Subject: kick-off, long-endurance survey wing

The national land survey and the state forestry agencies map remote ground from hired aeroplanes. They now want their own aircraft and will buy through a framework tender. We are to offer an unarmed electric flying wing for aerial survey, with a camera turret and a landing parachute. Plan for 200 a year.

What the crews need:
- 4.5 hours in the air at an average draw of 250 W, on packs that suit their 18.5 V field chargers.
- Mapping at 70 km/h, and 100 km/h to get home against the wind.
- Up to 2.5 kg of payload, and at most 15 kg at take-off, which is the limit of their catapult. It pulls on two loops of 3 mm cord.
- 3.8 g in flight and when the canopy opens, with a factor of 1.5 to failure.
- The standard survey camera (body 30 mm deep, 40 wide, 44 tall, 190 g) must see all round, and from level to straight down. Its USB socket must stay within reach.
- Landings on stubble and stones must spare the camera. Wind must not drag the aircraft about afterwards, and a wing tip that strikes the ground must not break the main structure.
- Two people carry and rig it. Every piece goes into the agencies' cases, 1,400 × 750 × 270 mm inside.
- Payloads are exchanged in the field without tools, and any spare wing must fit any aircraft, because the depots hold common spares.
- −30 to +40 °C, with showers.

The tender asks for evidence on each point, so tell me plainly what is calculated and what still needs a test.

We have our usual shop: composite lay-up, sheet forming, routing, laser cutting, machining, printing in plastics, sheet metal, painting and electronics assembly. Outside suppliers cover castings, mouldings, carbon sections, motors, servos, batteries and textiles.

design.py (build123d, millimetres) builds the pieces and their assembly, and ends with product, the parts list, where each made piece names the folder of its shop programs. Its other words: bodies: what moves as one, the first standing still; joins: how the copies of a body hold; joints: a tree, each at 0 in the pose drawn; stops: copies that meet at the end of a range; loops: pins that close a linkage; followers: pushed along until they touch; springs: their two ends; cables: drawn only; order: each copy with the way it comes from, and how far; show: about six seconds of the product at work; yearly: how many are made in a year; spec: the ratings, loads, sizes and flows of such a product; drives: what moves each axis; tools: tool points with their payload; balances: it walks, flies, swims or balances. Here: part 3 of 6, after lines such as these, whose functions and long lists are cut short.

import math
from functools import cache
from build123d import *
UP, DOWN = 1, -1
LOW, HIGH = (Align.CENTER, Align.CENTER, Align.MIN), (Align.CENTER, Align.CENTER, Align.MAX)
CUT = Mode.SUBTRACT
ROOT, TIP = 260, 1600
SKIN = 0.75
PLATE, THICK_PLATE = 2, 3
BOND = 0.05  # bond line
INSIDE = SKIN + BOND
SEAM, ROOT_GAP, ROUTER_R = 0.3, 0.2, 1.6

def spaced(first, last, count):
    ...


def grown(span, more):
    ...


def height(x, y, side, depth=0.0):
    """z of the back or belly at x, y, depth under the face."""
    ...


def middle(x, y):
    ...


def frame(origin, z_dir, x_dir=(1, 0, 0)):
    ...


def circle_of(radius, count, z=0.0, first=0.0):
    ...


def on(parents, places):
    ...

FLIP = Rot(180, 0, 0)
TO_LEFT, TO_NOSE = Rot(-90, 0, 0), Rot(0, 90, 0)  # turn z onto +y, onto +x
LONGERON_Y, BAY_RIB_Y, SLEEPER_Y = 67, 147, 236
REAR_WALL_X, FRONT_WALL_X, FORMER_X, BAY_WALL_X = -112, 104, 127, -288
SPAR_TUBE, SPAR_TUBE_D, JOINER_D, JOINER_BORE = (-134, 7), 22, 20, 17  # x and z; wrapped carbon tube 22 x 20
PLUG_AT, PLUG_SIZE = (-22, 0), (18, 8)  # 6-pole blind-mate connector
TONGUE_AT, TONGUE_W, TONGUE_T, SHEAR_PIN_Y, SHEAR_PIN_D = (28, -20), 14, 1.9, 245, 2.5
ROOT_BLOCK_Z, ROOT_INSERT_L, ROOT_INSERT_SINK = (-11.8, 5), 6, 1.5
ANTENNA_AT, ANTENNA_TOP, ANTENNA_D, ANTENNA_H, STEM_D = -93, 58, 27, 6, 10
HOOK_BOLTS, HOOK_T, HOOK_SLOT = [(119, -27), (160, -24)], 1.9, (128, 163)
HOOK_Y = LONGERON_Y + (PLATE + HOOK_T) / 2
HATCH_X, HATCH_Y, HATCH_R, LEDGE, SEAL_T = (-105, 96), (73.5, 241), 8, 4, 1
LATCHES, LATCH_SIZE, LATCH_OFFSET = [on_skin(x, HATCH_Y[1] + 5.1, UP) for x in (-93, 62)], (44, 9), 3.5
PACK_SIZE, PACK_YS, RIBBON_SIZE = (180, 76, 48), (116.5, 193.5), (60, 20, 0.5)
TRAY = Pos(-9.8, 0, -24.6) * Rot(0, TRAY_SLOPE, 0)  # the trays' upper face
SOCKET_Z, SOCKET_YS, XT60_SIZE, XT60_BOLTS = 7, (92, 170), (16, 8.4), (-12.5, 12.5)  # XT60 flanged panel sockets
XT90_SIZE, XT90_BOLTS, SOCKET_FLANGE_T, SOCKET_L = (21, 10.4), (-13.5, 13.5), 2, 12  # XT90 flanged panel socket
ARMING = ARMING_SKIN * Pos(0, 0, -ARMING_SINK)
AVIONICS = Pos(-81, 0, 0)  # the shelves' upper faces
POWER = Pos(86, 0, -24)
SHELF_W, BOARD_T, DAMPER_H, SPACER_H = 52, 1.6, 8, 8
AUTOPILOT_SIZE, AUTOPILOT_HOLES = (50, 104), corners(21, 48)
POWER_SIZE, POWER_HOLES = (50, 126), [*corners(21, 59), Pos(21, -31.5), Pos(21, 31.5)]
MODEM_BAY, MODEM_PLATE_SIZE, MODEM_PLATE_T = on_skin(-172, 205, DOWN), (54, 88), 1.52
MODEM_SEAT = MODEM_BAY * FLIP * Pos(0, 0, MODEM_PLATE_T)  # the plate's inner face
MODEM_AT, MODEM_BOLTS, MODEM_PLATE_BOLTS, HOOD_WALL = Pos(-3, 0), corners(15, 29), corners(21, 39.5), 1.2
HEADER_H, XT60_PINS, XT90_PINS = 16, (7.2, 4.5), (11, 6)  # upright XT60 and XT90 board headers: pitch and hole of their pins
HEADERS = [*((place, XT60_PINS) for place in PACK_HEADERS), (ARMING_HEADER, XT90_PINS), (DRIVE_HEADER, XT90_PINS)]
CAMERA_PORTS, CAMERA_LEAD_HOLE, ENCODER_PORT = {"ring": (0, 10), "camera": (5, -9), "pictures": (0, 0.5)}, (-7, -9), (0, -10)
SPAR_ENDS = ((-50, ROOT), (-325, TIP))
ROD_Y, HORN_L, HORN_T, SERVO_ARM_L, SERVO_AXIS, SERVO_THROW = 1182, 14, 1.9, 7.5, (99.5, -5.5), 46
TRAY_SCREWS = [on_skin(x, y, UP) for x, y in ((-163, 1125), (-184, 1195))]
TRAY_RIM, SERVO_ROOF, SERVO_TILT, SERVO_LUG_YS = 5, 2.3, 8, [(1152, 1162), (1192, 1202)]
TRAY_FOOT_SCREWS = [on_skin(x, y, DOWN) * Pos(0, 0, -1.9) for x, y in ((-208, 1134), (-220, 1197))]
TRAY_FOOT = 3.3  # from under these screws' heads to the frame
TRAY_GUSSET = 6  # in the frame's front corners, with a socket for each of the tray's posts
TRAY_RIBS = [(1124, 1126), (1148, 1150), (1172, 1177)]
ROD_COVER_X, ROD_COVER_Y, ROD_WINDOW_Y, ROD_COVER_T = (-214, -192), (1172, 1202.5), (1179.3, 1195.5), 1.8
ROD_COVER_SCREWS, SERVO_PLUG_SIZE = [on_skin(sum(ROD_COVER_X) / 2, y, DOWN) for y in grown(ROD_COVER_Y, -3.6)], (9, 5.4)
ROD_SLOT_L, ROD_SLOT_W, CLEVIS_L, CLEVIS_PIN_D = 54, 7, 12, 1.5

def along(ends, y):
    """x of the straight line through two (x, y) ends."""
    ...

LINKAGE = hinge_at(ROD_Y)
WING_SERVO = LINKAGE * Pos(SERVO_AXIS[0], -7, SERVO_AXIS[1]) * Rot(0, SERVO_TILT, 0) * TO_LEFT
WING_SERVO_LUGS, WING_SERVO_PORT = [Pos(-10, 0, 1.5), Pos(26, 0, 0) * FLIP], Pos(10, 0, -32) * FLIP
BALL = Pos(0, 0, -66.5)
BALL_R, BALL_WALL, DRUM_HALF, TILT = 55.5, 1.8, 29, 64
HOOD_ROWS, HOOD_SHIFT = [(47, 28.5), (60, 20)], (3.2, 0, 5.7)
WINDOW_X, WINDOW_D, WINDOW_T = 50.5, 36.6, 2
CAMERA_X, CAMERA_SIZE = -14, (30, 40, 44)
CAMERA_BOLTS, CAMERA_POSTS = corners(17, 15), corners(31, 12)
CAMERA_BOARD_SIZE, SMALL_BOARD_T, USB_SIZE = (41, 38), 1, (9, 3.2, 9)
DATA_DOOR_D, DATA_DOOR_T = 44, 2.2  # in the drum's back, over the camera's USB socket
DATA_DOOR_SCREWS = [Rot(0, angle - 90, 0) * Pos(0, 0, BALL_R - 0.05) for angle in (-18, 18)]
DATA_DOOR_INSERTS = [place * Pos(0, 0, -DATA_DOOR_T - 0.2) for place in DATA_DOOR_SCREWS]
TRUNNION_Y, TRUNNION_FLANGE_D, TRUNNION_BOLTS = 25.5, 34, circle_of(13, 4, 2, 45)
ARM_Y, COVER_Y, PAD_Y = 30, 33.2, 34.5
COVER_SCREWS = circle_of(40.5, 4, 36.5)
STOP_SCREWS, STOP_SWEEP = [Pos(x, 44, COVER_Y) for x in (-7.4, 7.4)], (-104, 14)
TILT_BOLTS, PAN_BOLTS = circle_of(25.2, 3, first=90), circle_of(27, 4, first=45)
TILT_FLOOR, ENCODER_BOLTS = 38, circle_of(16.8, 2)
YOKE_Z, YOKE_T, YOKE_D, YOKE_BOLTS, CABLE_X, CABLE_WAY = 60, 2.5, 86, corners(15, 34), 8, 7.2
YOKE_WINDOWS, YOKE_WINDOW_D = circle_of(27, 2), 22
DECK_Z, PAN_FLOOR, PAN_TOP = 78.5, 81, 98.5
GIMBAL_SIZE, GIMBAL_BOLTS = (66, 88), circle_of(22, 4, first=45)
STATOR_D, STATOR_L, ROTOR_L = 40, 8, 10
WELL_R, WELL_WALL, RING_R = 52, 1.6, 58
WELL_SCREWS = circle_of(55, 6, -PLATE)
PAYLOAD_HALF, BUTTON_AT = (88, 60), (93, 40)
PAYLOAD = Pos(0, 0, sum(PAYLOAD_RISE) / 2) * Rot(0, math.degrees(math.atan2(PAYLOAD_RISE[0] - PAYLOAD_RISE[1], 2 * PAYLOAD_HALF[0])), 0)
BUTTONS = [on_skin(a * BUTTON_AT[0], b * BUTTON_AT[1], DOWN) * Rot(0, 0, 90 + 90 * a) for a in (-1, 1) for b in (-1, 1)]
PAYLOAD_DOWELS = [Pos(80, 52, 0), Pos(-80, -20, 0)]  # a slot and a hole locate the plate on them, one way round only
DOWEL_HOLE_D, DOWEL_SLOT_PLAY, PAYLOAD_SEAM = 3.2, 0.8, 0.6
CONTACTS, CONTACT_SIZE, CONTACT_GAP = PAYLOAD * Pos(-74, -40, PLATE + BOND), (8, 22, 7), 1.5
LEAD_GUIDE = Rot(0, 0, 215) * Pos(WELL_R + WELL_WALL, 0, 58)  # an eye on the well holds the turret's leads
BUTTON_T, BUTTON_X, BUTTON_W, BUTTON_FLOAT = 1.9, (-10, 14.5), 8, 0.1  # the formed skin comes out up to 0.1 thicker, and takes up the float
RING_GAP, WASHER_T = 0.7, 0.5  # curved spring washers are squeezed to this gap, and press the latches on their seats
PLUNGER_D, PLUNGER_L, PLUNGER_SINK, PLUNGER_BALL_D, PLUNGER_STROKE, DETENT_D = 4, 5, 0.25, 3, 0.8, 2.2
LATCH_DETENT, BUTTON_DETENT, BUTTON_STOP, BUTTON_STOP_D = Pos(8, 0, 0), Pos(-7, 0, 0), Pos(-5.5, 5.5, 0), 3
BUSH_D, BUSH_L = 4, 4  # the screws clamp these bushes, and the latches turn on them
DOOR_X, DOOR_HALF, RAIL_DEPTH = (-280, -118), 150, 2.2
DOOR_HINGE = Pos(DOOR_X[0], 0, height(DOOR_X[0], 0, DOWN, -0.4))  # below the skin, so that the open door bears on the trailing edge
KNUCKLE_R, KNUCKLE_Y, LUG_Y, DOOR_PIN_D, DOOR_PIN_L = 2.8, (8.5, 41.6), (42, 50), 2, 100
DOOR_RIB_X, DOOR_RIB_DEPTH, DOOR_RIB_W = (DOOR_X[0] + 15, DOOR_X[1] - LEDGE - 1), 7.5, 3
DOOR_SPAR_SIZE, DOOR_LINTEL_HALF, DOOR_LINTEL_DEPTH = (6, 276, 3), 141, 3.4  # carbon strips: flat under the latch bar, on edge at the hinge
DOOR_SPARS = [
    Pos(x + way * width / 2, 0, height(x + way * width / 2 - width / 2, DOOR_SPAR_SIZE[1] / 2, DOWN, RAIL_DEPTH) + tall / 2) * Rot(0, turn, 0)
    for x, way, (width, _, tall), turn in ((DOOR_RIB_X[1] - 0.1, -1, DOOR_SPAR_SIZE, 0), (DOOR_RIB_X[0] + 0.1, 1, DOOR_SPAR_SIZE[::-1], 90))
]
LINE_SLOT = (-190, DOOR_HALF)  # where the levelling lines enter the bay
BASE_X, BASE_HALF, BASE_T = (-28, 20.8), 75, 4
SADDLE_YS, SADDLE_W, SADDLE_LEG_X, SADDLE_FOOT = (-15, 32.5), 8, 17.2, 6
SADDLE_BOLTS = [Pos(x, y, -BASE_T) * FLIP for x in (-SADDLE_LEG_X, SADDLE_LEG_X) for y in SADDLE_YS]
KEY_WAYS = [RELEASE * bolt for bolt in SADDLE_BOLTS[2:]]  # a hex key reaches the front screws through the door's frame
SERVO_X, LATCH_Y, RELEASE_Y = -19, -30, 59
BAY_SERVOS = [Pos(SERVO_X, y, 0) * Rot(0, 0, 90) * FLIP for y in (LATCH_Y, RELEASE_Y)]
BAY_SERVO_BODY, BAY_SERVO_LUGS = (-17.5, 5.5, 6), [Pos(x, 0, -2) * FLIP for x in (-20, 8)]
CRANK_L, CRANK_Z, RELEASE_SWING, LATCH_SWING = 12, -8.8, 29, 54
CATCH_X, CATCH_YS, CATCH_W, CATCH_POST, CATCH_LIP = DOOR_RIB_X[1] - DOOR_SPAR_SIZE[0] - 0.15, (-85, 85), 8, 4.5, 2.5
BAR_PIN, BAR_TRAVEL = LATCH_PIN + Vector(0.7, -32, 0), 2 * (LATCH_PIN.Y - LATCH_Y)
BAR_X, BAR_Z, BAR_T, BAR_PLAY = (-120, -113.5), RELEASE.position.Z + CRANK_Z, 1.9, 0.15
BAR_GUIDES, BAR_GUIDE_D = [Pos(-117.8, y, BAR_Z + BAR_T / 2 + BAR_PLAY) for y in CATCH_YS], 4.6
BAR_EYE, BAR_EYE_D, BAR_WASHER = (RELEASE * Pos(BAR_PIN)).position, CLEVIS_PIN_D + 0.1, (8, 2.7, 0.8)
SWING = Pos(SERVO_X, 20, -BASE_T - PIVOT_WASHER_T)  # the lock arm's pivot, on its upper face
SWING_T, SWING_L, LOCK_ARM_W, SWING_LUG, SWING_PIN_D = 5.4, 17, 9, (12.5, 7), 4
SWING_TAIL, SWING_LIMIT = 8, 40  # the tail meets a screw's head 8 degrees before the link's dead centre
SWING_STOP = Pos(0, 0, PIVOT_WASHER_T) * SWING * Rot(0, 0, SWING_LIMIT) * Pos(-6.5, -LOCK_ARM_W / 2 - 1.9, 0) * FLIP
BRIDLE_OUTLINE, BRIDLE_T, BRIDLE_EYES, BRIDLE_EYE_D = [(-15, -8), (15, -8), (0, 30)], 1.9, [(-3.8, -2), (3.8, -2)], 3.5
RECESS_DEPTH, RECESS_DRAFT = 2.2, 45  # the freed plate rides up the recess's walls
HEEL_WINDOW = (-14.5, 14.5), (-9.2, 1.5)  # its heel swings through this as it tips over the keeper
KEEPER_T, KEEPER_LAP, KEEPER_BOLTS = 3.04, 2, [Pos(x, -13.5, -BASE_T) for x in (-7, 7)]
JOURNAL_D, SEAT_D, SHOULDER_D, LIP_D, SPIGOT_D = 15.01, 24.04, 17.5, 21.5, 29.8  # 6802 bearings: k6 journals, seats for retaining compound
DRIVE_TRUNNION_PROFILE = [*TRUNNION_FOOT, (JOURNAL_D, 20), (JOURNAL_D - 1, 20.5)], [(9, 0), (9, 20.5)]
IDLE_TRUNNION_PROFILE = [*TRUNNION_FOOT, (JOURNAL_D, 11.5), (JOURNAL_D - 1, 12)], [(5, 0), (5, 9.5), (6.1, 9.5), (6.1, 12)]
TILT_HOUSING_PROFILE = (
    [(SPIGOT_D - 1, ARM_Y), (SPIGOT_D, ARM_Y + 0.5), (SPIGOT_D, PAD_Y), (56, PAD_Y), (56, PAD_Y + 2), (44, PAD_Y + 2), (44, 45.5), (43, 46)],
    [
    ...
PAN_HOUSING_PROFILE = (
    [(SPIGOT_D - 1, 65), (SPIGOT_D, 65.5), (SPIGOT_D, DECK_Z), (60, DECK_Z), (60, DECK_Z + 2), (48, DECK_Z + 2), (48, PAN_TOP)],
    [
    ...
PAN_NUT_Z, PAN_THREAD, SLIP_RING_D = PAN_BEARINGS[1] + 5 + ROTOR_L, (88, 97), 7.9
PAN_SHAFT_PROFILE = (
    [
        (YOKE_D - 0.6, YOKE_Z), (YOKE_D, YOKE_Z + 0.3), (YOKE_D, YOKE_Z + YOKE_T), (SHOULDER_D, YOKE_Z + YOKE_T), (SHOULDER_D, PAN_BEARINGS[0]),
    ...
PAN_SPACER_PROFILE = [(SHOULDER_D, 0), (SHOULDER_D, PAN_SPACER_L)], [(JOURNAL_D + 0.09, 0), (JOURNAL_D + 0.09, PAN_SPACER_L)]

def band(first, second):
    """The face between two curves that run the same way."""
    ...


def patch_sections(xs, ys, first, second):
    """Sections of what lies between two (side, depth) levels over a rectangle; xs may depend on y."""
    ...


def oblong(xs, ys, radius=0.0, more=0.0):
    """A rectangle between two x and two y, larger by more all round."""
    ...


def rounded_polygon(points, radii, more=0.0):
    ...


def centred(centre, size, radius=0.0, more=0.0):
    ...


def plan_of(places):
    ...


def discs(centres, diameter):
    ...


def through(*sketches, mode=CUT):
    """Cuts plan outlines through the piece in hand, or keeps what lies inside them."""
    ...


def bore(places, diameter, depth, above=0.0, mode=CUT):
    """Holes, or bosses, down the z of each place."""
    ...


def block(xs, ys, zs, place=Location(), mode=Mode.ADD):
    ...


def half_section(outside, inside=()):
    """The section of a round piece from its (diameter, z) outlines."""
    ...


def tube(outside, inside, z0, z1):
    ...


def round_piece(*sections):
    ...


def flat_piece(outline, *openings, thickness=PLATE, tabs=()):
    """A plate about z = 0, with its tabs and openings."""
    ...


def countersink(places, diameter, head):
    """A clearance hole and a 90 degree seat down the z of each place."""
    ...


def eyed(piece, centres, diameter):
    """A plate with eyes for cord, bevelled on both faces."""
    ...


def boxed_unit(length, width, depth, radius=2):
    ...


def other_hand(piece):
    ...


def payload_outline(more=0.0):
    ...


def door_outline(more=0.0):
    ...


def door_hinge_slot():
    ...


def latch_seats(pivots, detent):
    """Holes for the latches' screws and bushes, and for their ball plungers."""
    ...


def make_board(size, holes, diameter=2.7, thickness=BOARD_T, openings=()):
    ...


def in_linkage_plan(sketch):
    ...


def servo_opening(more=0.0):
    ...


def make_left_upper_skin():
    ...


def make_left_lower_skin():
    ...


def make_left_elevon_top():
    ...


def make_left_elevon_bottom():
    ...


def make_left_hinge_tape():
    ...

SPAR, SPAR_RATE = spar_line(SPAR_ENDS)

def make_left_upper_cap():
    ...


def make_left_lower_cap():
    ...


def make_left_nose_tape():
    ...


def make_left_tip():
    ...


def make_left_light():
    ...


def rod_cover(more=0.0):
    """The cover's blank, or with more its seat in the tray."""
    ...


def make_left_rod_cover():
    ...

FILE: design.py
@cache
def make_left_servo_tray():
    """The servo's mount and its cover in one: it lies flush in the lower skin, and a screw near each corner draws it onto the bonded frame."""
    xs, ys = (-230, -149), (1113, 1208)
    with BuildPart() as room:
        loft(patch_sections(xs, ys, (UP, SERVO_ROOF), (DOWN, 0.7)))
    with BuildPart() as posts:
        bore([place * Pos(0, 0, -SERVO_ROOF - 0.1) for place in TRAY_SCREWS], 7, 24, mode=Mode.ADD)
        bore(TRAY_FOOT_SCREWS, 8, TRAY_FOOT, 1.5, Mode.ADD)
        block((-13.2, -7.2), (-3.5, 16), (-7, 0), WING_SERVO)
        block((23.2, 29.2), (-3.5, 16), (1.5, 8.5), WING_SERVO)
        add(room.part, mode=Mode.INTERSECT)
    with BuildSketch() as pockets:
        add(servo_opening(-3))
        for rib in TRAY_RIBS:
            add(oblong(xs, rib), mode=CUT)
        add(oblong((xs[0] - 1, -200), (TRAY_RIBS[-1][1] + 1, ys[1] + 1)))
    with BuildPart() as hollows:
        loft(patch_sections(grown(xs, 2), grown(ys, 2), (DOWN, 7), (DOWN, 1.4)))
        through(pockets.sketch, mode=Mode.INTERSECT)
    with BuildPart() as rod_channel:
        loft(patch_sections(grown(xs, 3), grown(ys, 3), (DOWN, 3), (DOWN, 1)))
        through(in_linkage_plan(oblong((ROD_SLOT_L, SERVO_AXIS[0] + 6), grown((0, 0), ROD_SLOT_W / 2))), mode=Mode.INTERSECT)
    with BuildPart() as surround:
        loft(patch_sections(grown(xs, 4), grown(ys, 4), (DOWN, 6.4), (DOWN, 0.9)))
        with BuildSketch():
            add(oblong(grown(ROD_COVER_X, 1.8), (ROD_COVER_Y[0] - 1.8, ys[1])))
            add(oblong((xs[0], -199), (ROD_WINDOW_Y[0], ROD_WINDOW_Y[1] - 5)), mode=CUT)
        extrude(amount=120, both=True, mode=Mode.INTERSECT)
    with BuildPart() as part:
        loft(patch_sections(xs, ys, (DOWN, TRAY_RIM), (DOWN, 0)))
        add([hollows.part, rod_channel.part], mode=CUT)
        add([posts.part, surround.part])
        add(rod_cover(SEAM), mode=CUT)
        through(oblong(grown(ROD_COVER_X, SEAM), ROD_WINDOW_Y))
        bore(ROD_COVER_SCREWS, 3.5, 7)
        through(servo_opening(), mode=Mode.INTERSECT)
        bore(TRAY_SCREWS, 1.7, 11)
        bore(TRAY_FOOT_SCREWS, 2.5, 5)
        bore(TRAY_FOOT_SCREWS, 4.6, 0, 3)
        bore([WING_SERVO * place for place in WING_SERVO_LUGS], 1.7, 9)
    return part.part


@cache
def make_left_servo_frame():
    """A wall round the tray, bonded to both skins and to the spar's web."""
    xs, ys = (-246, -146), (1110, 1211)
    seats = [place * Pos(0, 0, -TRAY_FOOT) for place in TRAY_FOOT_SCREWS]
    with BuildPart() as room:
        loft(patch_sections(xs, ys, (UP, INSIDE), (DOWN, INSIDE)))
    with BuildPart() as part:
        through(servo_opening(SEAM + 1.8), mode=Mode.ADD)
        through(servo_opening(SEAM))
        with BuildPart():
            for place, span in zip(TRAY_SCREWS, ((-20, 8), (-5, 20))):
                block((-8, 20), span, (-TRAY_GUSSET, 2), place)
            bore(seats, 7, 20, mode=Mode.ADD)
            for seat in seats:
                block((-8, 0), (-2, 2), (-20, -0.3), seat)
            through(servo_opening(1), mode=Mode.INTERSECT)
        add(room.part, mode=Mode.INTERSECT)
        with BuildPart():
            for span in SERVO_LUG_YS:
                level = middle(along(SPAR_ENDS, span[0]), span[0])
                block([y * SPAR_RATE for y in span], (level - 5.5, level), (PLATE / 2 + BOND, 20), SPAR)
            through(servo_opening(SEAM))
        block((ROD_SLOT_L, SERVO_AXIS[0]), grown((0, 0), ROD_SLOT_W / 2), (-30, -7.5), LINKAGE, CUT)
        block((6, 17), (-3, 5), (-70, -50), WING_SERVO, CUT)
        bore(TRAY_SCREWS, 2.5, 4)
        bore([place * Pos(0, 0, -SERVO_ROOF - 0.1) for place in TRAY_SCREWS], 8, TRAY_GUSSET)
        bore(seats, 1.7, 8)
    return part.part


def make_wing_servo():
    with BuildPart() as part:
        block((-7, 23), (-5, 5), (-32, 3))
        block((-13, 29), (-4, 4), (0, 1.5))
        bore(WING_SERVO_LUGS, 2.4, 2)
        bore([Pos(0, 0, 3)], 5.05, 3)
        extrude(WING_SERVO_PORT * centred((0, 0), SERVO_PLUG_SIZE, more=-1), -6, mode=CUT)
    return part.part


def make_servo_output():
    """The splined output shaft, from its tip."""
    return round_piece(half_section([(5, -7), (5, 0)], [(0, -7), (0, -5), (2.5, -5), (2.5, 0)]))


def make_servo_arm(reach, hole):
    """Its middle plane is z = 0; the output's tip stands there."""
    with BuildPart() as part:
        with BuildSketch():
            with Locations((reach / 2, 0)):
                SlotCenterToCenter(reach, 4.4)
            with Locations((hole, 0)):
                Circle(CLEVIS_PIN_D / 2 + 0.03, mode=CUT)
        extrude(amount=1, both=True)
        bore([Pos(0, 0, 1)], 6.2, 3.8, mode=Mode.ADD)
        bore([Location()], 5, 4)
        bore([Pos(0, 0, 1)], 2.6, 2)
    return part.part


def make_clevis():
    """Its pin lies along y at the origin; the rod screws in along x."""
    with BuildPart() as part:
        block((-1.8, 8), (-2.2, 2.2), (-1.5, 1.5))
        fillet(part.edges().filter_by(Axis.Y).group_by(Axis.X)[0], 1.4)
        bore([Pos(CLEVIS_L, 0, 0) * TO_NOSE], 3.6, 4, mode=Mode.ADD)
        block((-3, 6.5), (-1.1, 1.1), (-3, 3), mode=CUT)
        bore([Pos(CLEVIS_L, 0, 0) * TO_NOSE], 2, 5.5)
        bore([TO_LEFT], CLEVIS_PIN_D + 0.03, 3, 3)
    return part.part


def make_clevis_pin():
    """A pin on a spring strip, whose clip snaps over the clevis's shank; a fingernail takes it off."""
    with BuildPart() as part:
        block((-1.2, CLEVIS_L - 0.5), (2.2, 2.45), (-1.2, 1.2))
        bore([Pos(0, 2.3, 0) * TO_LEFT], CLEVIS_PIN_D, 4.7, mode=Mode.ADD)
        add(Pos(CLEVIS_L - 3.5, 0, 0) * TO_NOSE * round_piece(tube(4.1, 3.62, 0, 3)))
        block((CLEVIS_L - 3.5, CLEVIS_L - 0.5), (1.9, 2.3), (-0.6, 0.6))
        block((0.9, CLEVIS_L), (-3, -1.1), (-3, 3), mode=CUT)
    return part.part


def make_right_upper_skin():
    return other_hand(make_left_upper_skin())


def make_right_lower_skin():
    return other_hand(make_left_lower_skin())


def make_right_elevon_top():
    return other_hand(make_left_elevon_top())


def make_right_elevon_bottom():
    return other_hand(make_left_elevon_bottom())


def make_right_hinge_tape():
    return other_hand(make_left_hinge_tape())


def make_right_tip():
    return other_hand(make_left_tip())

def make_right_light():
    return other_hand(make_left_light())


def make_right_servo_tray():
    return other_hand(make_left_servo_tray())


def make_right_rod_cover():
    return other_hand(make_left_rod_cover())


def make_right_servo_frame():
    return other_hand(make_left_servo_frame())


def make_right_upper_cap():
    return other_hand(make_left_upper_cap())


def make_right_lower_cap():
    return other_hand(make_left_lower_cap())


def make_right_nose_tape():
    return other_hand(make_left_nose_tape())


# ================================================================ turret
SIDES = [TO_LEFT, Rot(0, 0, 180) * TO_LEFT]  # z out along the tilt axis, y down
CAMERA_BACK = Pos(CAMERA_X, 0, 0) * Rot(0, -90, 0)  # z out of the camera's back


def make_payload_frame():
    xs, ys = grown((0, 0), BUTTON_AT[0] + 15), grown((0, 0), PAYLOAD_HALF[1] + 9)
    stops, dowels = [place * BUTTON_STOP for place in BUTTONS], [PAYLOAD * Pos(0, 0, PLATE) * place * FLIP for place in PAYLOAD_DOWELS]
    with BuildPart() as part:
        extrude(PAYLOAD * Pos(0, 0, -6) * oblong(grown((0, 0), BUTTON_AT[0] + 5), grown((0, 0), PAYLOAD_HALF[1] + 5), 8), 6 + PLATE + 2)
        bore(BUTTONS, 7.5, 10.6, mode=Mode.ADD)
        bore([place * BUTTON_DETENT for place in BUTTONS], 7, 6.5, 1, Mode.ADD)
        bore(stops, 6, 3.5, 1, Mode.ADD)
        loft(patch_sections(xs, ys, (DOWN, INSIDE), (DOWN, -12)), mode=CUT)
        extrude(PAYLOAD * Pos(0, 0, PLATE) * payload_outline(PAYLOAD_SEAM), -12, mode=CUT)
        through(payload_outline(-4.5))
        bore(dowels, 9, 5, mode=Mode.ADD)
        (length, width, tall), wall = CONTACT_SIZE, 4.5 - PAYLOAD_HALF[0] - CONTACTS.position.X
        roof = 2 * tall + CONTACT_GAP + BOND
        block((wall - 3.5, wall - 0.5), grown((0, 0), width / 2 + 1.5), (1, roof), CONTACTS)
        block((wall - 3.5, length / 2 + 1.5), grown((0, 0), width / 2 + 1.5), (roof - 1, roof + 2), CONTACTS)
        extrude(CONTACTS * Pos(0, 0, roof) * centred((0, 0), (length, width), 1, 0.15), -2, mode=CUT)
        bore(stops, BUTTON_STOP_D, 2, BUTTON_T, Mode.ADD)
        bore(dowels, 3.05, 4)
        latch_seats(BUTTONS, BUTTON_DETENT)
    return part.part


def make_payload_plate():
    front, rear = (place.position for place in PAYLOAD_DOWELS)
    with BuildSketch() as dowel_holes:
        with Locations(front):
            SlotCenterToCenter(2 * DOWEL_SLOT_PLAY, DOWEL_HOLE_D, rotation=Vector(1, 0).get_angle(front - rear))
        with Locations(rear):
            Circle(DOWEL_HOLE_D / 2)
    return flat_piece(payload_outline(), discs([(0, 0)], 2 * WELL_R), discs(plan_of(WELL_SCREWS), 2.4), dowel_holes.sketch)


def make_payload_pins():
    """Eight spring pins, pressed in by 1 of their 1.8 of stroke, under their block."""
    with BuildPart() as part:
        add(boxed_unit(*CONTACT_SIZE, 1))
        bore([Pos(0, 2.54 * k) for k in spaced(-3.5, 3.5, 8)], 1.1, CONTACT_GAP, mode=Mode.ADD)
    return part.part


def make_turret_ring():
    return flat_piece(discs([(0, 0)], 2 * RING_R), discs([(0, 0)], 2 * WELL_R), discs([place.position for place in WELL_SCREWS], 2.4))


def make_turn_button():
    """Shut, its tail lies against the frame's stop, with the plunger's ball in its detent."""
    with BuildSketch() as outline:
        with Locations((sum(BUTTON_X) / 2, 0)):
            SlotOverall(BUTTON_X[1] - BUTTON_X[0], BUTTON_W)
    return flat_piece(outline.sketch, discs([(0, 0)], BUSH_D + 0.3), discs(plan_of([BUTTON_DETENT]), DETENT_D), thickness=BUTTON_T)


def make_friction_ring():
    return make_ring(9, 4.3, RING_GAP)


def make_plunger():
    with BuildPart() as part:
        revolve(half_section([(PLUNGER_D - 0.6, -PLUNGER_L), (PLUNGER_D, 0.3 - PLUNGER_L), (PLUNGER_D, 0)]), Axis.Z)
        bore([Location()], PLUNGER_BALL_D + 0.1, PLUNGER_L - 1.2)
    return part.part


def make_ball(diameter):
    with BuildPart() as part:
        Sphere(diameter / 2)
    return part.part


def make_turret_well():
    plate = BALL.inverse() * PAYLOAD * Pos(0, 0, PLATE)
    feet = [plate * place * Pos(0, 0, PLATE) * FLIP for place in WELL_SCREWS]
    outside = [(2 * (WELL_R + WELL_WALL), 25), (2 * (WELL_R + WELL_WALL), 63), (66, DECK_Z)]
    inside = [(2 * WELL_R, 25), (2 * WELL_R, 62.2), (64, DECK_Z - 2.2), (SPIGOT_D + 0.3, DECK_Z - 2.2), (SPIGOT_D + 0.3, DECK_Z)]
    with BuildPart() as part:
        revolve(half_section(outside, inside), Axis.Z)
        bore(feet, 5.6, 8, mode=Mode.ADD)
        block((-1.2, 5.5), (-6, 6), (-2, 2), LEAD_GUIDE)
        block((0, 4), (-4.5, 4.5), (-2, 2), LEAD_GUIDE, CUT)
        block((-70, 70), (-70, 70), (-30, 0), plate, CUT)
        bore(feet, 1.7, 7)
        deck = [Pos(0, 0, DECK_Z) * place for place in PAN_BOLTS]
        bore(deck, 5.6, 5.5, mode=Mode.ADD)
        bore(deck, 1.7, 6)
    return part.part


def make_pan_housing():
    with BuildPart() as part:
        revolve(half_section(*PAN_HOUSING_PROFILE), Axis.Z)
        bore([Pos(0, 0, DECK_Z + 2) * place for place in PAN_BOLTS], 2.4, 2)
        bore([Pos(0, 0, PAN_TOP) * place for place in GIMBAL_BOLTS], 2, 7)
    return part.part


def make_pan_shaft():
    with BuildPart() as part:
        revolve(half_section(*PAN_SHAFT_PROFILE), Axis.Z)
        through(discs([place.position for place in YOKE_BOLTS], 2.4), discs([place.position for place in YOKE_WINDOWS], YOKE_WINDOW_D))
    return part.part


def make_pan_spacer():
    return round_piece(half_section(*PAN_SPACER_PROFILE))


def make_tilt_housing():
    with BuildPart() as part:
        revolve(half_section(*TILT_HOUSING_PROFILE), Axis.Z)
        through(discs([place.position for place in TILT_BOLTS], 2.4))
        bore([Pos(0, 0, TILT_FLOOR) * place for place in ENCODER_BOLTS], 2, TILT_FLOOR - PAD_Y)
    return part.part


def trunnion(profile):
    with BuildPart() as part:
        revolve(half_section(*profile), Axis.Z)
        bore(TRUNNION_BOLTS, 2.4, 2)
    return part.part


def make_drive_trunnion():
    return trunnion(DRIVE_TRUNNION_PROFILE)


def make_idle_trunnion():
    return trunnion(IDLE_TRUNNION_PROFILE)


def make_yoke_arm():
    """z points out along the tilt axis, y down."""
    with BuildPart() as part:
        Sphere(BALL_R, rotation=(0, 0, 45))
        block((-60, 60), (-60, 60), (ARM_Y, COVER_Y), mode=Mode.INTERSECT)
        bore([Pos(0, 0, PAD_Y)], 58, 2, mode=Mode.ADD)
        block((-19, 19), (-YOKE_Z, -30), (ARM_Y, COVER_Y))
        block((-19, 19), (-YOKE_Z, -49), (ARM_Y, 38))
        extrude(Pos(0, 0, ARM_Y) * oblong((-10.4, 10.4), (40, 47), 2.9), COVER_Y - ARM_Y)
        through(oblong(grown((CABLE_X, CABLE_X), CABLE_WAY / 2), (-YOKE_Z - 1, -47)), discs([(0, 0)], SPIGOT_D + 0.3))
        through(discs([place.position for place in (*TILT_BOLTS, *STOP_SCREWS)], 1.7), discs([place.position for place in COVER_SCREWS], 3))
        bore([TO_LEFT.inverse() * Pos(0, 0, YOKE_Z) * place for place in YOKE_BOLTS if place.position.Y > 0], 1.7, 9)
    return part.part


def make_side_cover():
    with BuildPart() as part:
        Sphere(BALL_R, rotation=(0, 90, 0))
        Sphere(BALL_R - BALL_WALL + 0.3, rotation=(0, 90, 0), mode=CUT)
        bore([place * Pos(0, 0, 1.5) for place in COVER_SCREWS], 6.8, 6, mode=Mode.ADD)
        Sphere(BALL_R, rotation=(0, 90, 0), mode=Mode.INTERSECT)
        block((-60, 60), (-60, 60), (-60, COVER_Y), mode=CUT)
        bore(COVER_SCREWS, 4.6, 0, 6)
        bore(COVER_SCREWS, 2.4, 4)
        through(discs([place.position for place in STOP_SCREWS], 4.8))
        block(grown((CABLE_X, CABLE_X), CABLE_WAY / 2), (-48, -38), (COVER_Y, COVER_Y + 3), mode=CUT)
    return part.part


def stop_groove():
    """The arc in which the arms' stop screws run; its ends are the tilt's hard stops."""
    radius = math.hypot(STOP_SCREWS[0].position.X, STOP_SCREWS[0].position.Y)
    with BuildSketch() as sketch:
        SlotArc(Edge.make_circle(radius, start_angle=STOP_SWEEP[0] + 2, end_angle=STOP_SWEEP[1] - 2), 3)
    return sketch.sketch


@cache
def drum():
    """The camera housing before it is split."""
    inner = DRUM_HALF - 3.6
    with BuildPart() as room:
        Sphere(BALL_R - BALL_WALL, rotation=(90, 0, 90))
        block((-60, 60), (-inner, inner), (-60, 60), mode=Mode.INTERSECT)
        bore([side * Pos(0, 0, DRUM_HALF) for side in SIDES], 40, DRUM_HALF - CAMERA_SIZE[1] / 2 - 0.5)
        block((WINDOW_X - 1.5, 60), (-30, 30), (-30, 30), mode=CUT)
    with BuildPart() as hood:
        add(TO_NOSE * round_piece(half_section([(2 * r, x) for x, r in HOOD_ROWS])))
        with Locations(HOOD_SHIFT):
            Sphere(BALL_R, mode=Mode.INTERSECT, rotation=(0, 0, 180))
    with BuildPart() as part:
        Sphere(BALL_R, rotation=(90, 0, 90))
        add(hood.part)
        block((-70, 70), (-DRUM_HALF, DRUM_HALF), (-70, 70), mode=Mode.INTERSECT)
        add(room.part, mode=CUT)
        bore([Pos(WINDOW_X, 0, 0) * TO_NOSE], WINDOW_D + 0.4, 0, 15)
        bore([Pos(WINDOW_X, 0, 0) * TO_NOSE], WINDOW_D - 4, 5)
        seats = [side * Pos(0, 0, TRUNNION_Y) for side in SIDES]
        bore(seats, TRUNNION_FLANGE_D + 0.3, 0, 5)
        bore(seats, 10, 8)
        bore([seat * place for seat in seats for place in TRUNNION_BOLTS], 1.7, 8)
        for side in (-1, 1):
            extrude(Plane.XZ.offset(side * DRUM_HALF) * stop_groove(), 2.6, both=True, mode=CUT)
    return part.part


def make_front_shell():
    with BuildPart() as part:
        add(drum())
        block((-70, BOND), (-70, 70), (-70, 70), mode=CUT)
    return part.part


def back_dome(outer, inner, diameter):
    """The part of a ball's wall, between two radii, that lies within a diameter about the drum's back."""
    sine = diameter / 2 / BALL_R
    ways = [Vector(-math.cos(angle), 0, math.sin(angle)) for angle in spaced(0, math.asin(sine), 3)]
    with BuildPart() as part:
        revolve(band(*(Edge.make_three_point_arc(*(way * radius for way in ways)) for radius in (outer, inner))), Axis.X)
    return part.part


def make_data_door():
    """Behind it lies the camera's USB socket."""
    with BuildPart() as part:
        add(back_dome(BALL_R, BALL_R - DATA_DOOR_T, DATA_DOOR_D - 0.4))
        bore([place * Pos(0, 0, -1) for place in DATA_DOOR_SCREWS], 6, DATA_DOOR_T - 0.8, mode=Mode.ADD)
        countersink(DATA_DOOR_SCREWS, 2.8, 5.6)
    return part.part


def make_rear_shell():
    seats = DATA_DOOR_INSERTS
    posts = [CAMERA_BACK * Pos(0, 0, PLATE) * place * FLIP for place in CAMERA_POSTS]
    with BuildPart() as fittings:
        bore(posts, 6, 34, mode=Mode.ADD)
        Sphere(BALL_R - 1, rotation=(90, 0, 0), mode=Mode.INTERSECT)
    with BuildPart() as lip:
        Sphere(BALL_R - BALL_WALL - 0.25, rotation=(90, 0, 0))
        block((-3, 2.5), (-22, 22), (-60, 60), mode=Mode.INTERSECT)
        with BuildPart(mode=Mode.ADD):
            Sphere(BALL_R - 1, rotation=(90, 0, 0))
            block((-3, -BOND), (-22, 22), (-60, 60), mode=Mode.INTERSECT)
        Sphere(BALL_R - BALL_WALL - 1.5, rotation=(90, 0, 0), mode=CUT)
    with BuildPart() as part:
        add(drum())
        block((-BOND, 70), (-70, 70), (-70, 70), mode=CUT)
        add([fittings.part, lip.part, back_dome(BALL_R - 1, BALL_R - DATA_DOOR_T - 1.4, DATA_DOOR_D + 4)])
        add(back_dome(BALL_R + 1, BALL_R - DATA_DOOR_T - BOND, DATA_DOOR_D), mode=CUT)
        bore([Pos(-BALL_R, 0, 0) * Rot(0, -90, 0)], DATA_DOOR_D - 7, 12, 1)
        bore(seats, 7, 4.6, mode=Mode.ADD)
        bore(seats, 6.4, 0, 1)
        bore(seats, 3.5, 4.2)
        bore(posts, 1.7, 8)
        block((-22, 0), (CAMERA_SIZE[1] / 2, TRUNNION_Y - 1.4), (-3, 3), mode=CUT)
    return part.part


def make_camera_plate():
    return flat_piece(
        oblong((-36, 36), (-19, 19), 6), discs([place.position for place in (*CAMERA_BOLTS, *CAMERA_POSTS)], 2.4), discs([CAMERA_LEAD_HOLE], 4)
    )


def make_camera():
    """z points out of its back."""
    depth, width, tall = CAMERA_SIZE
    with BuildPart() as part:
        extrude(oblong(grown((0, 0), tall / 2), grown((0, 0), width / 2), 3), -depth)
        revolve(half_section([(34, CAMERA_X - WINDOW_X + 2.5), (38, CAMERA_X - WINDOW_X + 5), (38, -depth)]), Axis.Z)
        bore([Pos(0, 0, CAMERA_X - WINDOW_X + 4)], 24, 3)
        bore(CAMERA_BOLTS, 2, 6)
    return part.part


def make_camera_board():
    return make_board(CAMERA_BOARD_SIZE, CAMERA_BOLTS, 2.2, SMALL_BOARD_T, [discs([CAMERA_LEAD_HOLE], 4)])


def make_usb_socket():
    """It stands upright on the camera's board, open toward the data door."""
    length, width, tall = USB_SIZE
    with BuildPart() as part:
        add(boxed_unit(length, width, tall, 1.5))
        extrude(Pos(0, 0, tall) * centred((0, 0), (length, width), 1.5, -0.3), -6, mode=CUT)
    return part.part


def make_encoder_board():
    with BuildPart() as part:
        Cylinder(STATOR_D / 2 - 0.2, SMALL_BOARD_T, align=LOW)
        through(discs([place.position for place in ENCODER_BOLTS], 2.2))
    return part.part


GIMBAL_OPENINGS = [((0, 0), SLIP_RING_D + 0.2), ((-16.5, 0), 4)]


def make_gimbal_board():
    return make_board(GIMBAL_SIZE, GIMBAL_BOLTS, 2.2, openings=[discs([centre], d) for centre, d in GIMBAL_OPENINGS])


def make_gimbal_stator():
    """A frameless stator: twelve wound teeth in a ring."""
    with BuildPart() as part:
        add(chamfered_ring(STATOR_D - 0.04, 24, STATOR_L, 0.3))
        bore(circle_of(15.5, 12, STATOR_L, 15), 3.4, STATOR_L)
    return part.part


def make_gimbal_rotor():
    return round_piece(
        half_section([(SHOULDER_D, 0), (SHOULDER_D, 2.5), (23, 2.5), (23, ROTOR_L)], [(JOURNAL_D + 0.04, 0), (JOURNAL_D + 0.04, ROTOR_L)])
    )


def make_slip_ring_body():
    return round_piece(half_section([(SLIP_RING_D, -16), (SLIP_RING_D, 1), (SLIP_RING_D - 1, 1.5)], [(4.05, -16), (4.05, -6), (0, -6), (0, 1.5)]))


def make_slip_ring_rotor():
    return round_piece(half_section([(8.3, -21), (8.3, -16.3), (4, -16.3), (4, -6.1)], [(3, -21), (3, -17), (0, -17), (0, -6.1)]))


# ================================================================ parachute bay and line release
def make_door():
    with BuildPart() as part:
        loft(patch_sections(grown(DOOR_X, 3), (-DOOR_HALF - 3, DOOR_HALF + 3), (DOWN, 0), (DOWN, SKIN)))
        through(door_outline(), mode=Mode.INTERSECT)
        through(door_hinge_slot())
    return part.part


def knuckles(span, mode=Mode.ADD, radius=KNUCKLE_R):
    bore([DOOR_HINGE * side * Pos(0, 0, span[1]) for side in SIDES], 2 * radius, span[1] - span[0], mode=mode)


def door_seal(more=0.0):
    """Foam tape at its free height, or with more its recess; the door squeezes it by a third."""
    with BuildPart() as part:
        loft(patch_sections(grown((DOOR_X[1],) * 2, 7), (-DOOR_HALF, DOOR_HALF), (DOWN, SKIN - SEAL_T / 2), (DOWN, SKIN + SEAL_T)))
        through(oblong((DOOR_X[1] - LEDGE + 0.1, DOOR_X[1] - 0.3), grown((0, 0), DOOR_LINTEL_HALF - 2), more=more), mode=Mode.INTERSECT)
    return part.part


def make_door_seal():
    return door_seal()


def make_door_frame():
    """Its front member is bonded to the rear bulkhead, and carries the seal and the latch bar's beds."""
    front = REAR_WALL_X - PLATE / 2 - BOND
    with BuildPart() as lintel:
        loft(patch_sections(grown((DOOR_X[1],) * 2, 8), grown((0, 0), DOOR_HALF + 2), (DOWN, 1.2), (DOWN, DOOR_LINTEL_DEPTH)))
        through(oblong((DOOR_X[1] - LEDGE, front), grown((0, 0), DOOR_LINTEL_HALF)), mode=Mode.INTERSECT)
        for y in CATCH_YS:
            block((DOOR_X[1] - LEDGE, front), grown((y, y), 7), (height(DOOR_X[1], y, DOWN, 2.8), BAR_Z - BAR_T / 2 - BOND))
        bore(BAR_GUIDES, BAR_GUIDE_D, BAR_T + 1, mode=Mode.ADD)
    with BuildPart() as part:
        loft(patch_sections(grown(DOOR_X, 9), (-DOOR_HALF - 9, DOOR_HALF + 9), (DOWN, INSIDE), (DOWN, RAIL_DEPTH)))
        through(oblong((DOOR_X[0] - 6.8, front), grown((0, 0), DOOR_HALF + 6), 8), mode=Mode.INTERSECT)
        through(door_outline(-LEDGE), oblong((DOOR_X[0] - KNUCKLE_R - 0.4, DOOR_X[0] + 10), (-LUG_Y[0], LUG_Y[0])))
        through(oblong(grown((LINE_SLOT[0],) * 2, 1.8), grown((0, 0), DOOR_HALF + LEDGE - 0.5)))
        add(lintel.part)
        add(door_seal(0.25), mode=CUT)
        through(discs(plan_of(KEY_WAYS), 3.6))
        bore(BAR_GUIDES, 1.7, 7)
        knuckles(LUG_Y)
        for side in (-1, 1):
            block((-6.8, -KNUCKLE_R - 0.5), (9 * side, 70 * side), (1.6, 8), DOOR_SILL)
            block((-6.8, 3.4), [y * side for y in LUG_Y], (1.6, 8), DOOR_SILL)
        bore([DOOR_HINGE * TO_LEFT], DOOR_PIN_D + 0.1, DOOR_HALF + 9, DOOR_HALF + 9)
    return part.part


def door_rib(more=0.0):
    """The rail's upstand all round, with a rib from each catch to the rear."""
    ys = grown((0, 0), DOOR_HALF - LEDGE - 1)
    with BuildSketch() as plan:
        add(oblong(DOOR_RIB_X, ys, 5, more - 0.1))
        add(oblong(DOOR_RIB_X, ys, 5, -DOOR_RIB_W - more), mode=CUT)
        for y in CATCH_YS:
            add(oblong((DOOR_RIB_X[0] + 1, CATCH_X - 1), grown((y, y), 1 + more)))
    with BuildPart() as part:
        loft(patch_sections(grown(DOOR_RIB_X, 2), grown(ys, 2), (DOWN, 1.5), (DOWN, DOOR_RIB_DEPTH + more)))
        through(plan.sketch, mode=Mode.INTERSECT)
    return part.part


def make_door_spar():
    with BuildPart() as part:
        Box(*DOOR_SPAR_SIZE)
    return part.part


def make_door_rail():
    """Bonded inside the door: a rim with the hinge knuckles and the spars' seats, and the two ramped catches that the latch bar holds."""
    front, lip = DOOR_RIB_X[1], BAR_Z + BAR_T / 2 + 0.1
    with BuildSketch() as plan:
        add(oblong((DOOR_X[0] + 1, DOOR_X[0] + 16), (-KNUCKLE_Y[1], KNUCKLE_Y[1])))
        add(door_outline(-LEDGE - 1))
        add(oblong((DOOR_X[0] + 19, front - 8), grown((0, 0), DOOR_HALF - LEDGE - 9), 6), mode=CUT)
        for y in CATCH_YS:
            add(oblong((DOOR_X[0] + 10, front), grown((y, y), CATCH_W / 2 + 1)))
        add(oblong((DOOR_X[0], DOOR_X[0] + KNUCKLE_R + 0.6), (-KNUCKLE_Y[0], KNUCKLE_Y[0])), mode=CUT)
    with BuildPart() as part:
        loft(patch_sections(grown(DOOR_X, 2), (-DOOR_HALF, DOOR_HALF), (DOWN, INSIDE), (DOWN, RAIL_DEPTH)))
        through(plan.sketch, mode=Mode.INTERSECT)
        add(door_rib())
        for place, (width, _, tall) in zip(DOOR_SPARS, (DOOR_SPAR_SIZE, DOOR_SPAR_SIZE[::-1])):
            block(grown((0, 0), width / 2 + BOND), grown((0, 0), DOOR_SPAR_SIZE[1] / 2 + 0.3), (-tall / 2 - BOND, 9), Pos(place.position), CUT)
        knuckles(KNUCKLE_Y)
        for y in CATCH_YS:
            block((CATCH_X - CATCH_POST, CATCH_X), grown((y, y), CATCH_W / 2), (height(CATCH_X - CATCH_POST, y, DOWN, 1.6), lip + CATCH_LIP))
            block((CATCH_X, front - 0.2), grown((y, y), CATCH_W / 2), (lip, lip + CATCH_LIP))
            block((CATCH_X, front), (-4, 0), (-2, 0), Pos(0, y + 3 - CATCH_W / 2, lip) * Rot(-22, 0, 0), CUT)
        bore([DOOR_HINGE * TO_LEFT], DOOR_PIN_D + 0.3, 60, 60)
    return part.part


def make_latch_bar():
    """A tongue for each catch, slots whose ends are its stops, and an arm for the servo's rod; a hex key passes it to the saddles' screws."""
    x, y = BAR_EYE.X, BAR_EYE.Y
    with BuildSketch() as outline:
        add(oblong(BAR_X, CATCH_YS))
        add(rounded_polygon([(x - 2.2, y - 2.2), (BAR_X[0] + 1, y - 4), (BAR_X[0] + 1, y + 4), (x - 2.2, y + 2.2)], [2, 0, 0, 2]))
        for catch in CATCH_YS:
            add(oblong((DOOR_RIB_X[1] + 0.3, BAR_X[1]), (catch - 5, catch + BAR_TRAVEL + 5), 1))
            add(oblong((CATCH_X + 0.6, BAR_X[0]), grown((catch, catch), CATCH_W / 2), 1))
    with BuildSketch() as slots:
        with Locations(*[(x, y + BAR_TRAVEL / 2) for x, y in plan_of(BAR_GUIDES)]):
            SlotCenterToCenter(BAR_TRAVEL, BAR_GUIDE_D + 2 * BAR_PLAY, rotation=90)
    return flat_piece(outline.sketch, slots.sketch, discs(plan_of(KEY_WAYS), 2.8), discs([(x, y)], BAR_EYE_D), thickness=BAR_T)


DOOR_SLOPE = math.degrees(math.atan((height(DOOR_X[0] - 5, 0, DOWN) - height(DOOR_X[0], 0, DOWN)) / 5))
DOOR_SILL = DOOR_HINGE * Rot(0, DOOR_SLOPE, 0)
SPRING_WIRE, SPRING_R, SPRING_HALF = 0.7, 2.1, 7.2
SPRING_TIPS = [
    Vector(DOOR_X[0] + reach, y, height(DOOR_X[0] + reach, y, DOWN, RAIL_DEPTH + SPRING_WIRE / 2 - 0.1))
    for reach, y in ((13, SPRING_HALF - 0.4), (-6.4, 0.4 - SPRING_HALF))
]


def make_door_spring():
    with BuildPart() as part:
        add(DOOR_HINGE * TO_LEFT * round_piece(tube(2 * SPRING_R + SPRING_WIRE, 2 * SPRING_R - SPRING_WIRE, -SPRING_HALF - 0.1, SPRING_HALF + 0.1)))
        for tip in SPRING_TIPS:
            start = Vector(DOOR_X[0], tip.Y, DOOR_HINGE.position.Z + SPRING_R + 0.3)
            bore([frame(tip, tip - start, (0, 1, 0))], SPRING_WIRE, (tip - start).length, mode=Mode.ADD)
    return part.part


def make_parachute():
    """Packed in its bag, it lies within the door's opening and tucks under the spar tube on either side of the release."""
    (tube_x, tube_z), half = SPAR_TUBE, BAY_RIB_Y - PLATE / 2
    xs = (DOOR_X[0] + 8, tube_x + 6)
    with BuildPart() as part:
        loft(patch_sections(grown(xs, 3), (-half - 3, half + 3), (UP, 4), (DOWN, RAIL_DEPTH)))
        through(oblong(xs, (-half, half), 10), mode=Mode.INTERSECT)
        through(oblong((tube_x - 31, tube_x + 20), grown((0, 0), BASE_HALF + 5), 6))
        bore([Pos(tube_x, 0, tube_z) * TO_LEFT], SPAR_TUBE_D + 0.1, ROOT, ROOT)
        block((tube_x - SPAR_TUBE_D / 2 + 1, 0), (-ROOT, ROOT), (tube_z, 60), mode=CUT)
        add(door_rib(0.3), mode=CUT)
        block((CATCH_X - CATCH_POST - 3, 0), grown(CATCH_YS, BAR_TRAVEL + 8), (-30, tube_z), mode=CUT)
        block((CATCH_X - 0.5, 0), (-ROOT, ROOT), (-30, BAR_Z), mode=CUT)
        block((-2, 2), (-ROOT, ROOT), (-4, 3.5), Pos(DOOR_SPARS[1].position), CUT)
    return part.part


def base_outline():
    return oblong(BASE_X, (-BASE_HALF, BASE_HALF), 4)


def base_windows():
    x0, x1, half = BAY_SERVO_BODY
    servos = [oblong(grown((SERVO_X, SERVO_X), half), (y + x0, y + x1), ROUTER_R, 0.2) for y in (LATCH_Y, RELEASE_Y)]
    return [*servos, oblong((-7, 13), (-66, -24), 4), oblong((-7, 13), (42, 68), 4), oblong(*HEEL_WINDOW, ROUTER_R)]


def bridle_outline(tip=3):
    return rounded_polygon(BRIDLE_OUTLINE, [2.5, 2.5, tip])


def recess_floor():
    return bridle_outline(ROUTER_R)


BAY_SERVO_BOLTS = [servo * lug for servo in BAY_SERVOS for lug in BAY_SERVO_LUGS]


def make_release_base():
    with BuildPart() as part:
        extrude(base_outline(), -BASE_T)
        extrude(Pos(0, 0, RECESS_DEPTH - BASE_T) * recess_floor(), RECESS_DEPTH, dir=(0, 0, -1), taper=-RECESS_DRAFT, mode=CUT)
        through(*base_windows())
        for places, diameter in ((SADDLE_BOLTS, 3.4), ([*BAY_SERVO_BOLTS, SWING_STOP], 2), (KEEPER_BOLTS, 3), ([SWING], SWING_PIN_D)):
            through(discs([(place.position.X, place.position.Y) for place in places], diameter))
    return part.part


def saddle_outline():
    """Seen along the spar tube, from the base's upper face."""
    rise, half, arch = SPAR_TUBE_D / 2 + 0.2, SADDLE_LEG_X + 3.4, SPAR_TUBE_D / 2 + 1.6
    with BuildSketch() as sketch:
        add(oblong((-half, half), (0, SADDLE_FOOT)))
        add(oblong((-arch, arch), (0, rise)))
        with Locations((0, rise)):
            Circle(arch)
        fillet(sketch.vertices().filter_by(lambda corner: abs(corner.Y - SADDLE_FOOT) < 0.01 and abs(corner.X) < half - 1), ROUTER_R)
        with Locations((0, rise - 10)):
            SlotCenterToCenter(20, SPAR_TUBE_D + 0.1, rotation=90, mode=CUT)
    return sketch.sketch


SADDLE_HOLES = [Pos(x, SADDLE_FOOT, SADDLE_W / 2) * TO_LEFT for x in (-SADDLE_LEG_X, SADDLE_LEG_X)]


def make_saddle():
    with BuildPart() as part:
        extrude(saddle_outline(), SADDLE_W)
        bore(SADDLE_HOLES, 3, SADDLE_FOOT)
    return part.part


ROLLER = Pos(SWING_L, 0, -SWING_T / 2) * TO_NOSE
ROLLER_TAP_L, LUG_Z = 8.5, grown((CRANK_Z - SWING.position.Z,) * 2, 1)


def lock_arm_outline():
    (x, y), half = SWING_LUG, LOCK_ARM_W / 2
    points = [
        (-SWING_TAIL, -half), (SWING_L, -half), (SWING_L, half), (x + 2.2, half), (x + 2.2, y + 2.2), (x - 2.2, y + 2.2), (x - 2.2, half),
        (-SWING_TAIL, half)
    ]
    return rounded_polygon(points, [1, 0.5, 0.5, ROUTER_R, 2, 2, ROUTER_R, 4])


def make_lock_arm():
    with BuildPart() as part:
        extrude(lock_arm_outline(), -SWING_T)
        block((0, SWING_L), (LOCK_ARM_W / 2, 12), (LUG_Z[1], 1), mode=CUT)
        block((0, SWING_L), (LOCK_ARM_W / 2, 12), (-SWING_T - 1, LUG_Z[0]), mode=CUT)
        through(discs([(0, 0)], SWING_PIN_D + 0.1), discs([SWING_LUG], CLEVIS_PIN_D + 0.1))
        bore([ROLLER], 3, ROLLER_TAP_L)
    return part.part


def make_bridle_plate():
    return eyed(flat_piece(bridle_outline(), thickness=BRIDLE_T), BRIDLE_EYES, BRIDLE_EYE_D)


def make_keeper():
    bolts = discs([(place.position.X, place.position.Y) for place in KEEPER_BOLTS], 3.2)
    return flat_piece(oblong((-12, 12), (-18.5, BRIDLE_OUTLINE[0][1] + KEEPER_LAP), 1.5), bolts, thickness=KEEPER_T)


def make_bay_servo():
    x0, x1, half = BAY_SERVO_BODY
    with BuildPart() as part:
        extrude(Pos(0, 0, -19) * oblong((x0, x1), (-half, half), 1.8), 24.5)
        block((x0 - 4.8, x1 + 4.8), (-half, half), (-2, 0))
        bore(BAY_SERVO_LUGS, 2.2, 2)
        bore([Pos(0, 0, 5.5)], 5.05, 3.7)
    return part.part


# ================================================================ standard parts
def make_screw(d, length, head_d, head_h, crown=0.0):
    """Cap screws have no crown; button and pan heads fall away by it."""
    with BuildPart() as part:
        head = [
            (head_d, 0), (head_d, head_h - crown), (head_d - 0.5 * crown, head_h - 0.4 * crown), (head_d - 1.8 * crown, head_h)
        ] if crown else [(head_d, 0), (head_d, head_h)]
        revolve(half_section([(0.75 * d, -length), (d, 0.12 * d - length), (d, 0), *head]), Axis.Z)
        with BuildSketch(Plane.XY.offset(head_h)):
            RegularPolygon(0.35 * d, 6)
        extrude(amount=-0.55 * head_h, mode=CUT)
    return part.part


def make_cap_screw(d, length):
    return make_screw(d, length, {2: 3.8, 3: 5.5}[d], d)

def make_button_screw(d, length):
    return make_screw(d, length, *{2.5: (4.7, 1.4, 1.1), 3: (5.7, 1.65, 1.4), 4: (7.6, 2.2, 1.9)}[d])


def make_countersunk_screw(d, length):
    head = 2.24 * d
    with BuildPart() as part:
        revolve(half_section([(0.8 * d, -length), (d, 0.1 * d - length), (d, (d - head) / 2), (head, 0)]), Axis.Z)
        with BuildSketch():
            RegularPolygon(0.35 * d, 6)
        extrude(amount=-0.45 * d, mode=CUT)
    return part.part


def make_pan_screw(d, length):
    return make_screw(d, length, 2 * d, 0.8 * d, 0.45 * d)


def make_tapping_screw(d, length):
    head_d, head_h = {2.2: (4.2, 1.8), 2.9: (5.5, 2.4)}[d]
    with BuildPart() as part:
        revolve(
            half_section([(0.2 * d, -length), (d, 0.8 * d - length), (d, 0), (head_d, 0), (head_d, 0.58 * head_h), (0.66 * head_d, head_h)]), Axis.Z
        )
        for turn in (0, 90):
            block((-d / 2, d / 2), (-0.25, 0.25), (head_h / 2, head_h), Rot(0, 0, turn), CUT)
    return part.part


def make_nut(d, flats, tall):
    with BuildPart() as part:
        with BuildSketch():
            RegularPolygon(flats / 2, 6, major_radius=False)
            Circle(d / 2, mode=CUT)
        extrude(amount=tall)
    return part.part


def make_lock_nut(d):
    flats, tall, overall = {2.5: (5, 2, 2.75), 3: (5.5, 2.4, 4), 4: (7, 3.2, 5), 8: (13, 6.8, 9.2)}[d]
    with BuildPart() as part:
        add(make_nut(d, flats, tall))
        revolve(half_section([(0.94 * flats, tall), (0.8 * flats, overall)], [(d, tall), (d, overall)]), Axis.Z)
    return part.part


def make_insert(d, length):
    return round_piece(tube(d + 1, d, -length, 0))


def make_pin(d, length):
    return round_piece(half_section([(0.8 * d, 0), (d, 0.1 * d), (d, length - 0.1 * d), (0.8 * d, length)]))


def make_rod(d, length):
    return round_piece(half_section([(d, -length), (d, 0)]))


def make_magnet(d, tall):
    return round_piece(half_section([(d - 0.3, 0), (d, 0.2), (d, tall - 0.2), (d - 0.3, tall)]))


def make_ring(outside, inside, tall):
    return round_piece(tube(outside, inside, 0, tall))


def chamfered_ring(outside, inside, tall, edge):
    return round_piece(
        half_section(
            [(outside - 2 * edge, 0), (outside, edge), (outside, tall - edge), (outside - 2 * edge, tall)],
            [(inside + 2 * edge, 0), (inside, edge), (inside, tall - edge), (inside + 2 * edge, tall)]
        )
    )


def make_inner_ring(bearing):
    return chamfered_ring(bearing[1], bearing[0], bearing[3], 0.01 * bearing[0] + 0.05)


def make_outer_ring(bearing):
    """With its shields."""
    bore_d, ring_d, outside, width = bearing
    lip, edge = outside - (ring_d - bore_d), 0.01 * bore_d + 0.05
    rim = [(outside - 2 * edge, 0), (outside, edge), (outside, width - edge), (outside - 2 * edge, width)]
    return round_piece(half_section(rim, [(lip, 0), (lip, 0.3), (ring_d + 0.1, 0.3), (ring_d + 0.1, width - 0.3), (lip, width - 0.3), (lip, width)]))


def make_o_ring(bore_d, cord):
    with BuildPart() as part:
        Torus((bore_d + cord) / 2, cord / 2)
    return part.part


def make_e_clip(groove, outside, thickness):
    with BuildPart() as part:
        add(make_ring(outside, groove, thickness))
        block((0, outside), grown((0, 0), 0.42 * groove), (0, thickness), mode=CUT)
    return part.part


def make_pillar(outside, tall):
    """A spacer or damper with an M2.5 thread at each end."""
    return make_ring(outside, 2.5, tall)


# ================================================================ places
LIFT = 189  # the wing datum above the fins' tips
AIR = Pos(0, 0, LIFT)


def across(vector):
    return Vector(vector.X, -vector.Y, vector.Z)


def pair(*places, flat=False):
    """The places, then their mirror images on the right, for pieces that are symmetric about their own XZ plane, or XY if flat."""
    planes = [Plane(place) for place in places]
    return [*places, *(frame(across(plane.origin), across(plane.z_dir) * (-1 if flat else 1), across(plane.x_dir)) for plane in planes)]


def side_places(places, hand):
    """The places as they lie on the left (1) or the right (2)."""
    return pair(*places)[(hand - 1) * len(places):hand * len(places)]


def copies(piece, *places):
    return [AIR * place * piece for place in places]


def up(z):
    return Pos(0, 0, z)


def on_spar_tube(y):
    return Pos(SPAR_TUBE[0], y, SPAR_TUBE[1]) * TO_LEFT


def link(origin, start, end, axis):
    """Places for a push rod from start to end: the rod and its two clevises, whose pins go in against axis."""
    way = (end - start).normalized()
    ends = [origin * frame(point, (way * sign).cross(Vector(axis)), way * sign) for point, sign in ((start, 1), (end, -1))]
    return ends[0] * Pos(CLEVIS_L - 5, 0, 0) * Rot(0, -90, 0), ends


HERE = Location()
PACKS = pair(*[TRAY * Pos(0, y, 0) for y in PACK_YS])
SOCKETS = [frame((FRONT_WALL_X - PLATE / 2 - SOCKET_FLANGE_T, side * y, SOCKET_Z), (-1, 0, 0), (0, 1, 0)) for side in (1, -1) for y in SOCKET_YS]
SOCKET_SCREWS, ARMING_SCREWS = on(SOCKETS, [Pos(bolt, 0, 0) for bolt in XT60_BOLTS]), [ARMING * Pos(bolt, 0, 0) for bolt in XT90_BOLTS]
ROOT_PLUGS = pair(Pos(PLUG_AT[0], ROOT, PLUG_AT[1]) * TO_LEFT)
ROOT_FITTINGS = Pos(TONGUE_AT[0], SHEAR_PIN_Y, TONGUE_AT[1])
SHEAR_PINS = pair(ROOT_FITTINGS * up(ROOT_BLOCK_Z[0]) * FLIP)
TURNED = [Rot(0, 0, 0), Rot(0, 0, 180)]
HOOK_SCREWS = pair(*[Pos(x, HOOK_Y + HOOK_T / 2, z) * TO_LEFT for x, z in HOOK_BOLTS])
ALL_LATCHES = [*LATCHES, *(place * Rot(0, 0, 180) for place in pair(*LATCHES)[2:])]
TURN_PIVOTS = [place * up(BUTTON_FLOAT) for place in (*ALL_LATCHES, *BUTTONS)]
PLUNGERS = on([*pair(*on(LATCHES, [LATCH_DETENT])), *on(BUTTONS, [BUTTON_DETENT])], [up(-PLUNGER_SINK)])
BALL_SEAT = math.sqrt(PLUNGER_BALL_D**2 - DETENT_D**2) / 2  # from the ball's centre to the latch
PLUNGER_BALLS = on(PLUNGERS, [up(PLUNGER_SINK + BUTTON_FLOAT - BALL_SEAT)])
AUTOPILOT, POWER_BOARD = AVIONICS * up(DAMPER_H), POWER * up(SPACER_H)
PILLARS = on([AVIONICS], AUTOPILOT_HOLES) + on([POWER], POWER_HOLES)
BOARD_HOLES = on([AUTOPILOT], AUTOPILOT_HOLES) + on([POWER_BOARD], POWER_HOLES)
MOUTHS = [POWER_BOARD * up(BOARD_T + HEADER_H) * place for place, _ in HEADERS]
MODEM, MODEM_INSERTS = MODEM_SEAT * MODEM_AT, on([MODEM_SEAT], on(MODEM_PLATE_BOLTS, [FLIP]))
MODEM_SCREWS = on([*on([MODEM], on(MODEM_BOLTS, [FLIP])), *MODEM_INSERTS], [up(MODEM_PLATE_T)])
POST = Pos(ANTENNA_AT, 0, 0)
BAY_SIDE = LONGERON_Y - PLATE / 2 - BOND
LOCATOR, BACKUP = Pos(-84, -BAY_SIDE, 20) * TO_LEFT, Pos(-3, -BAY_SIDE, 18) * TO_LEFT
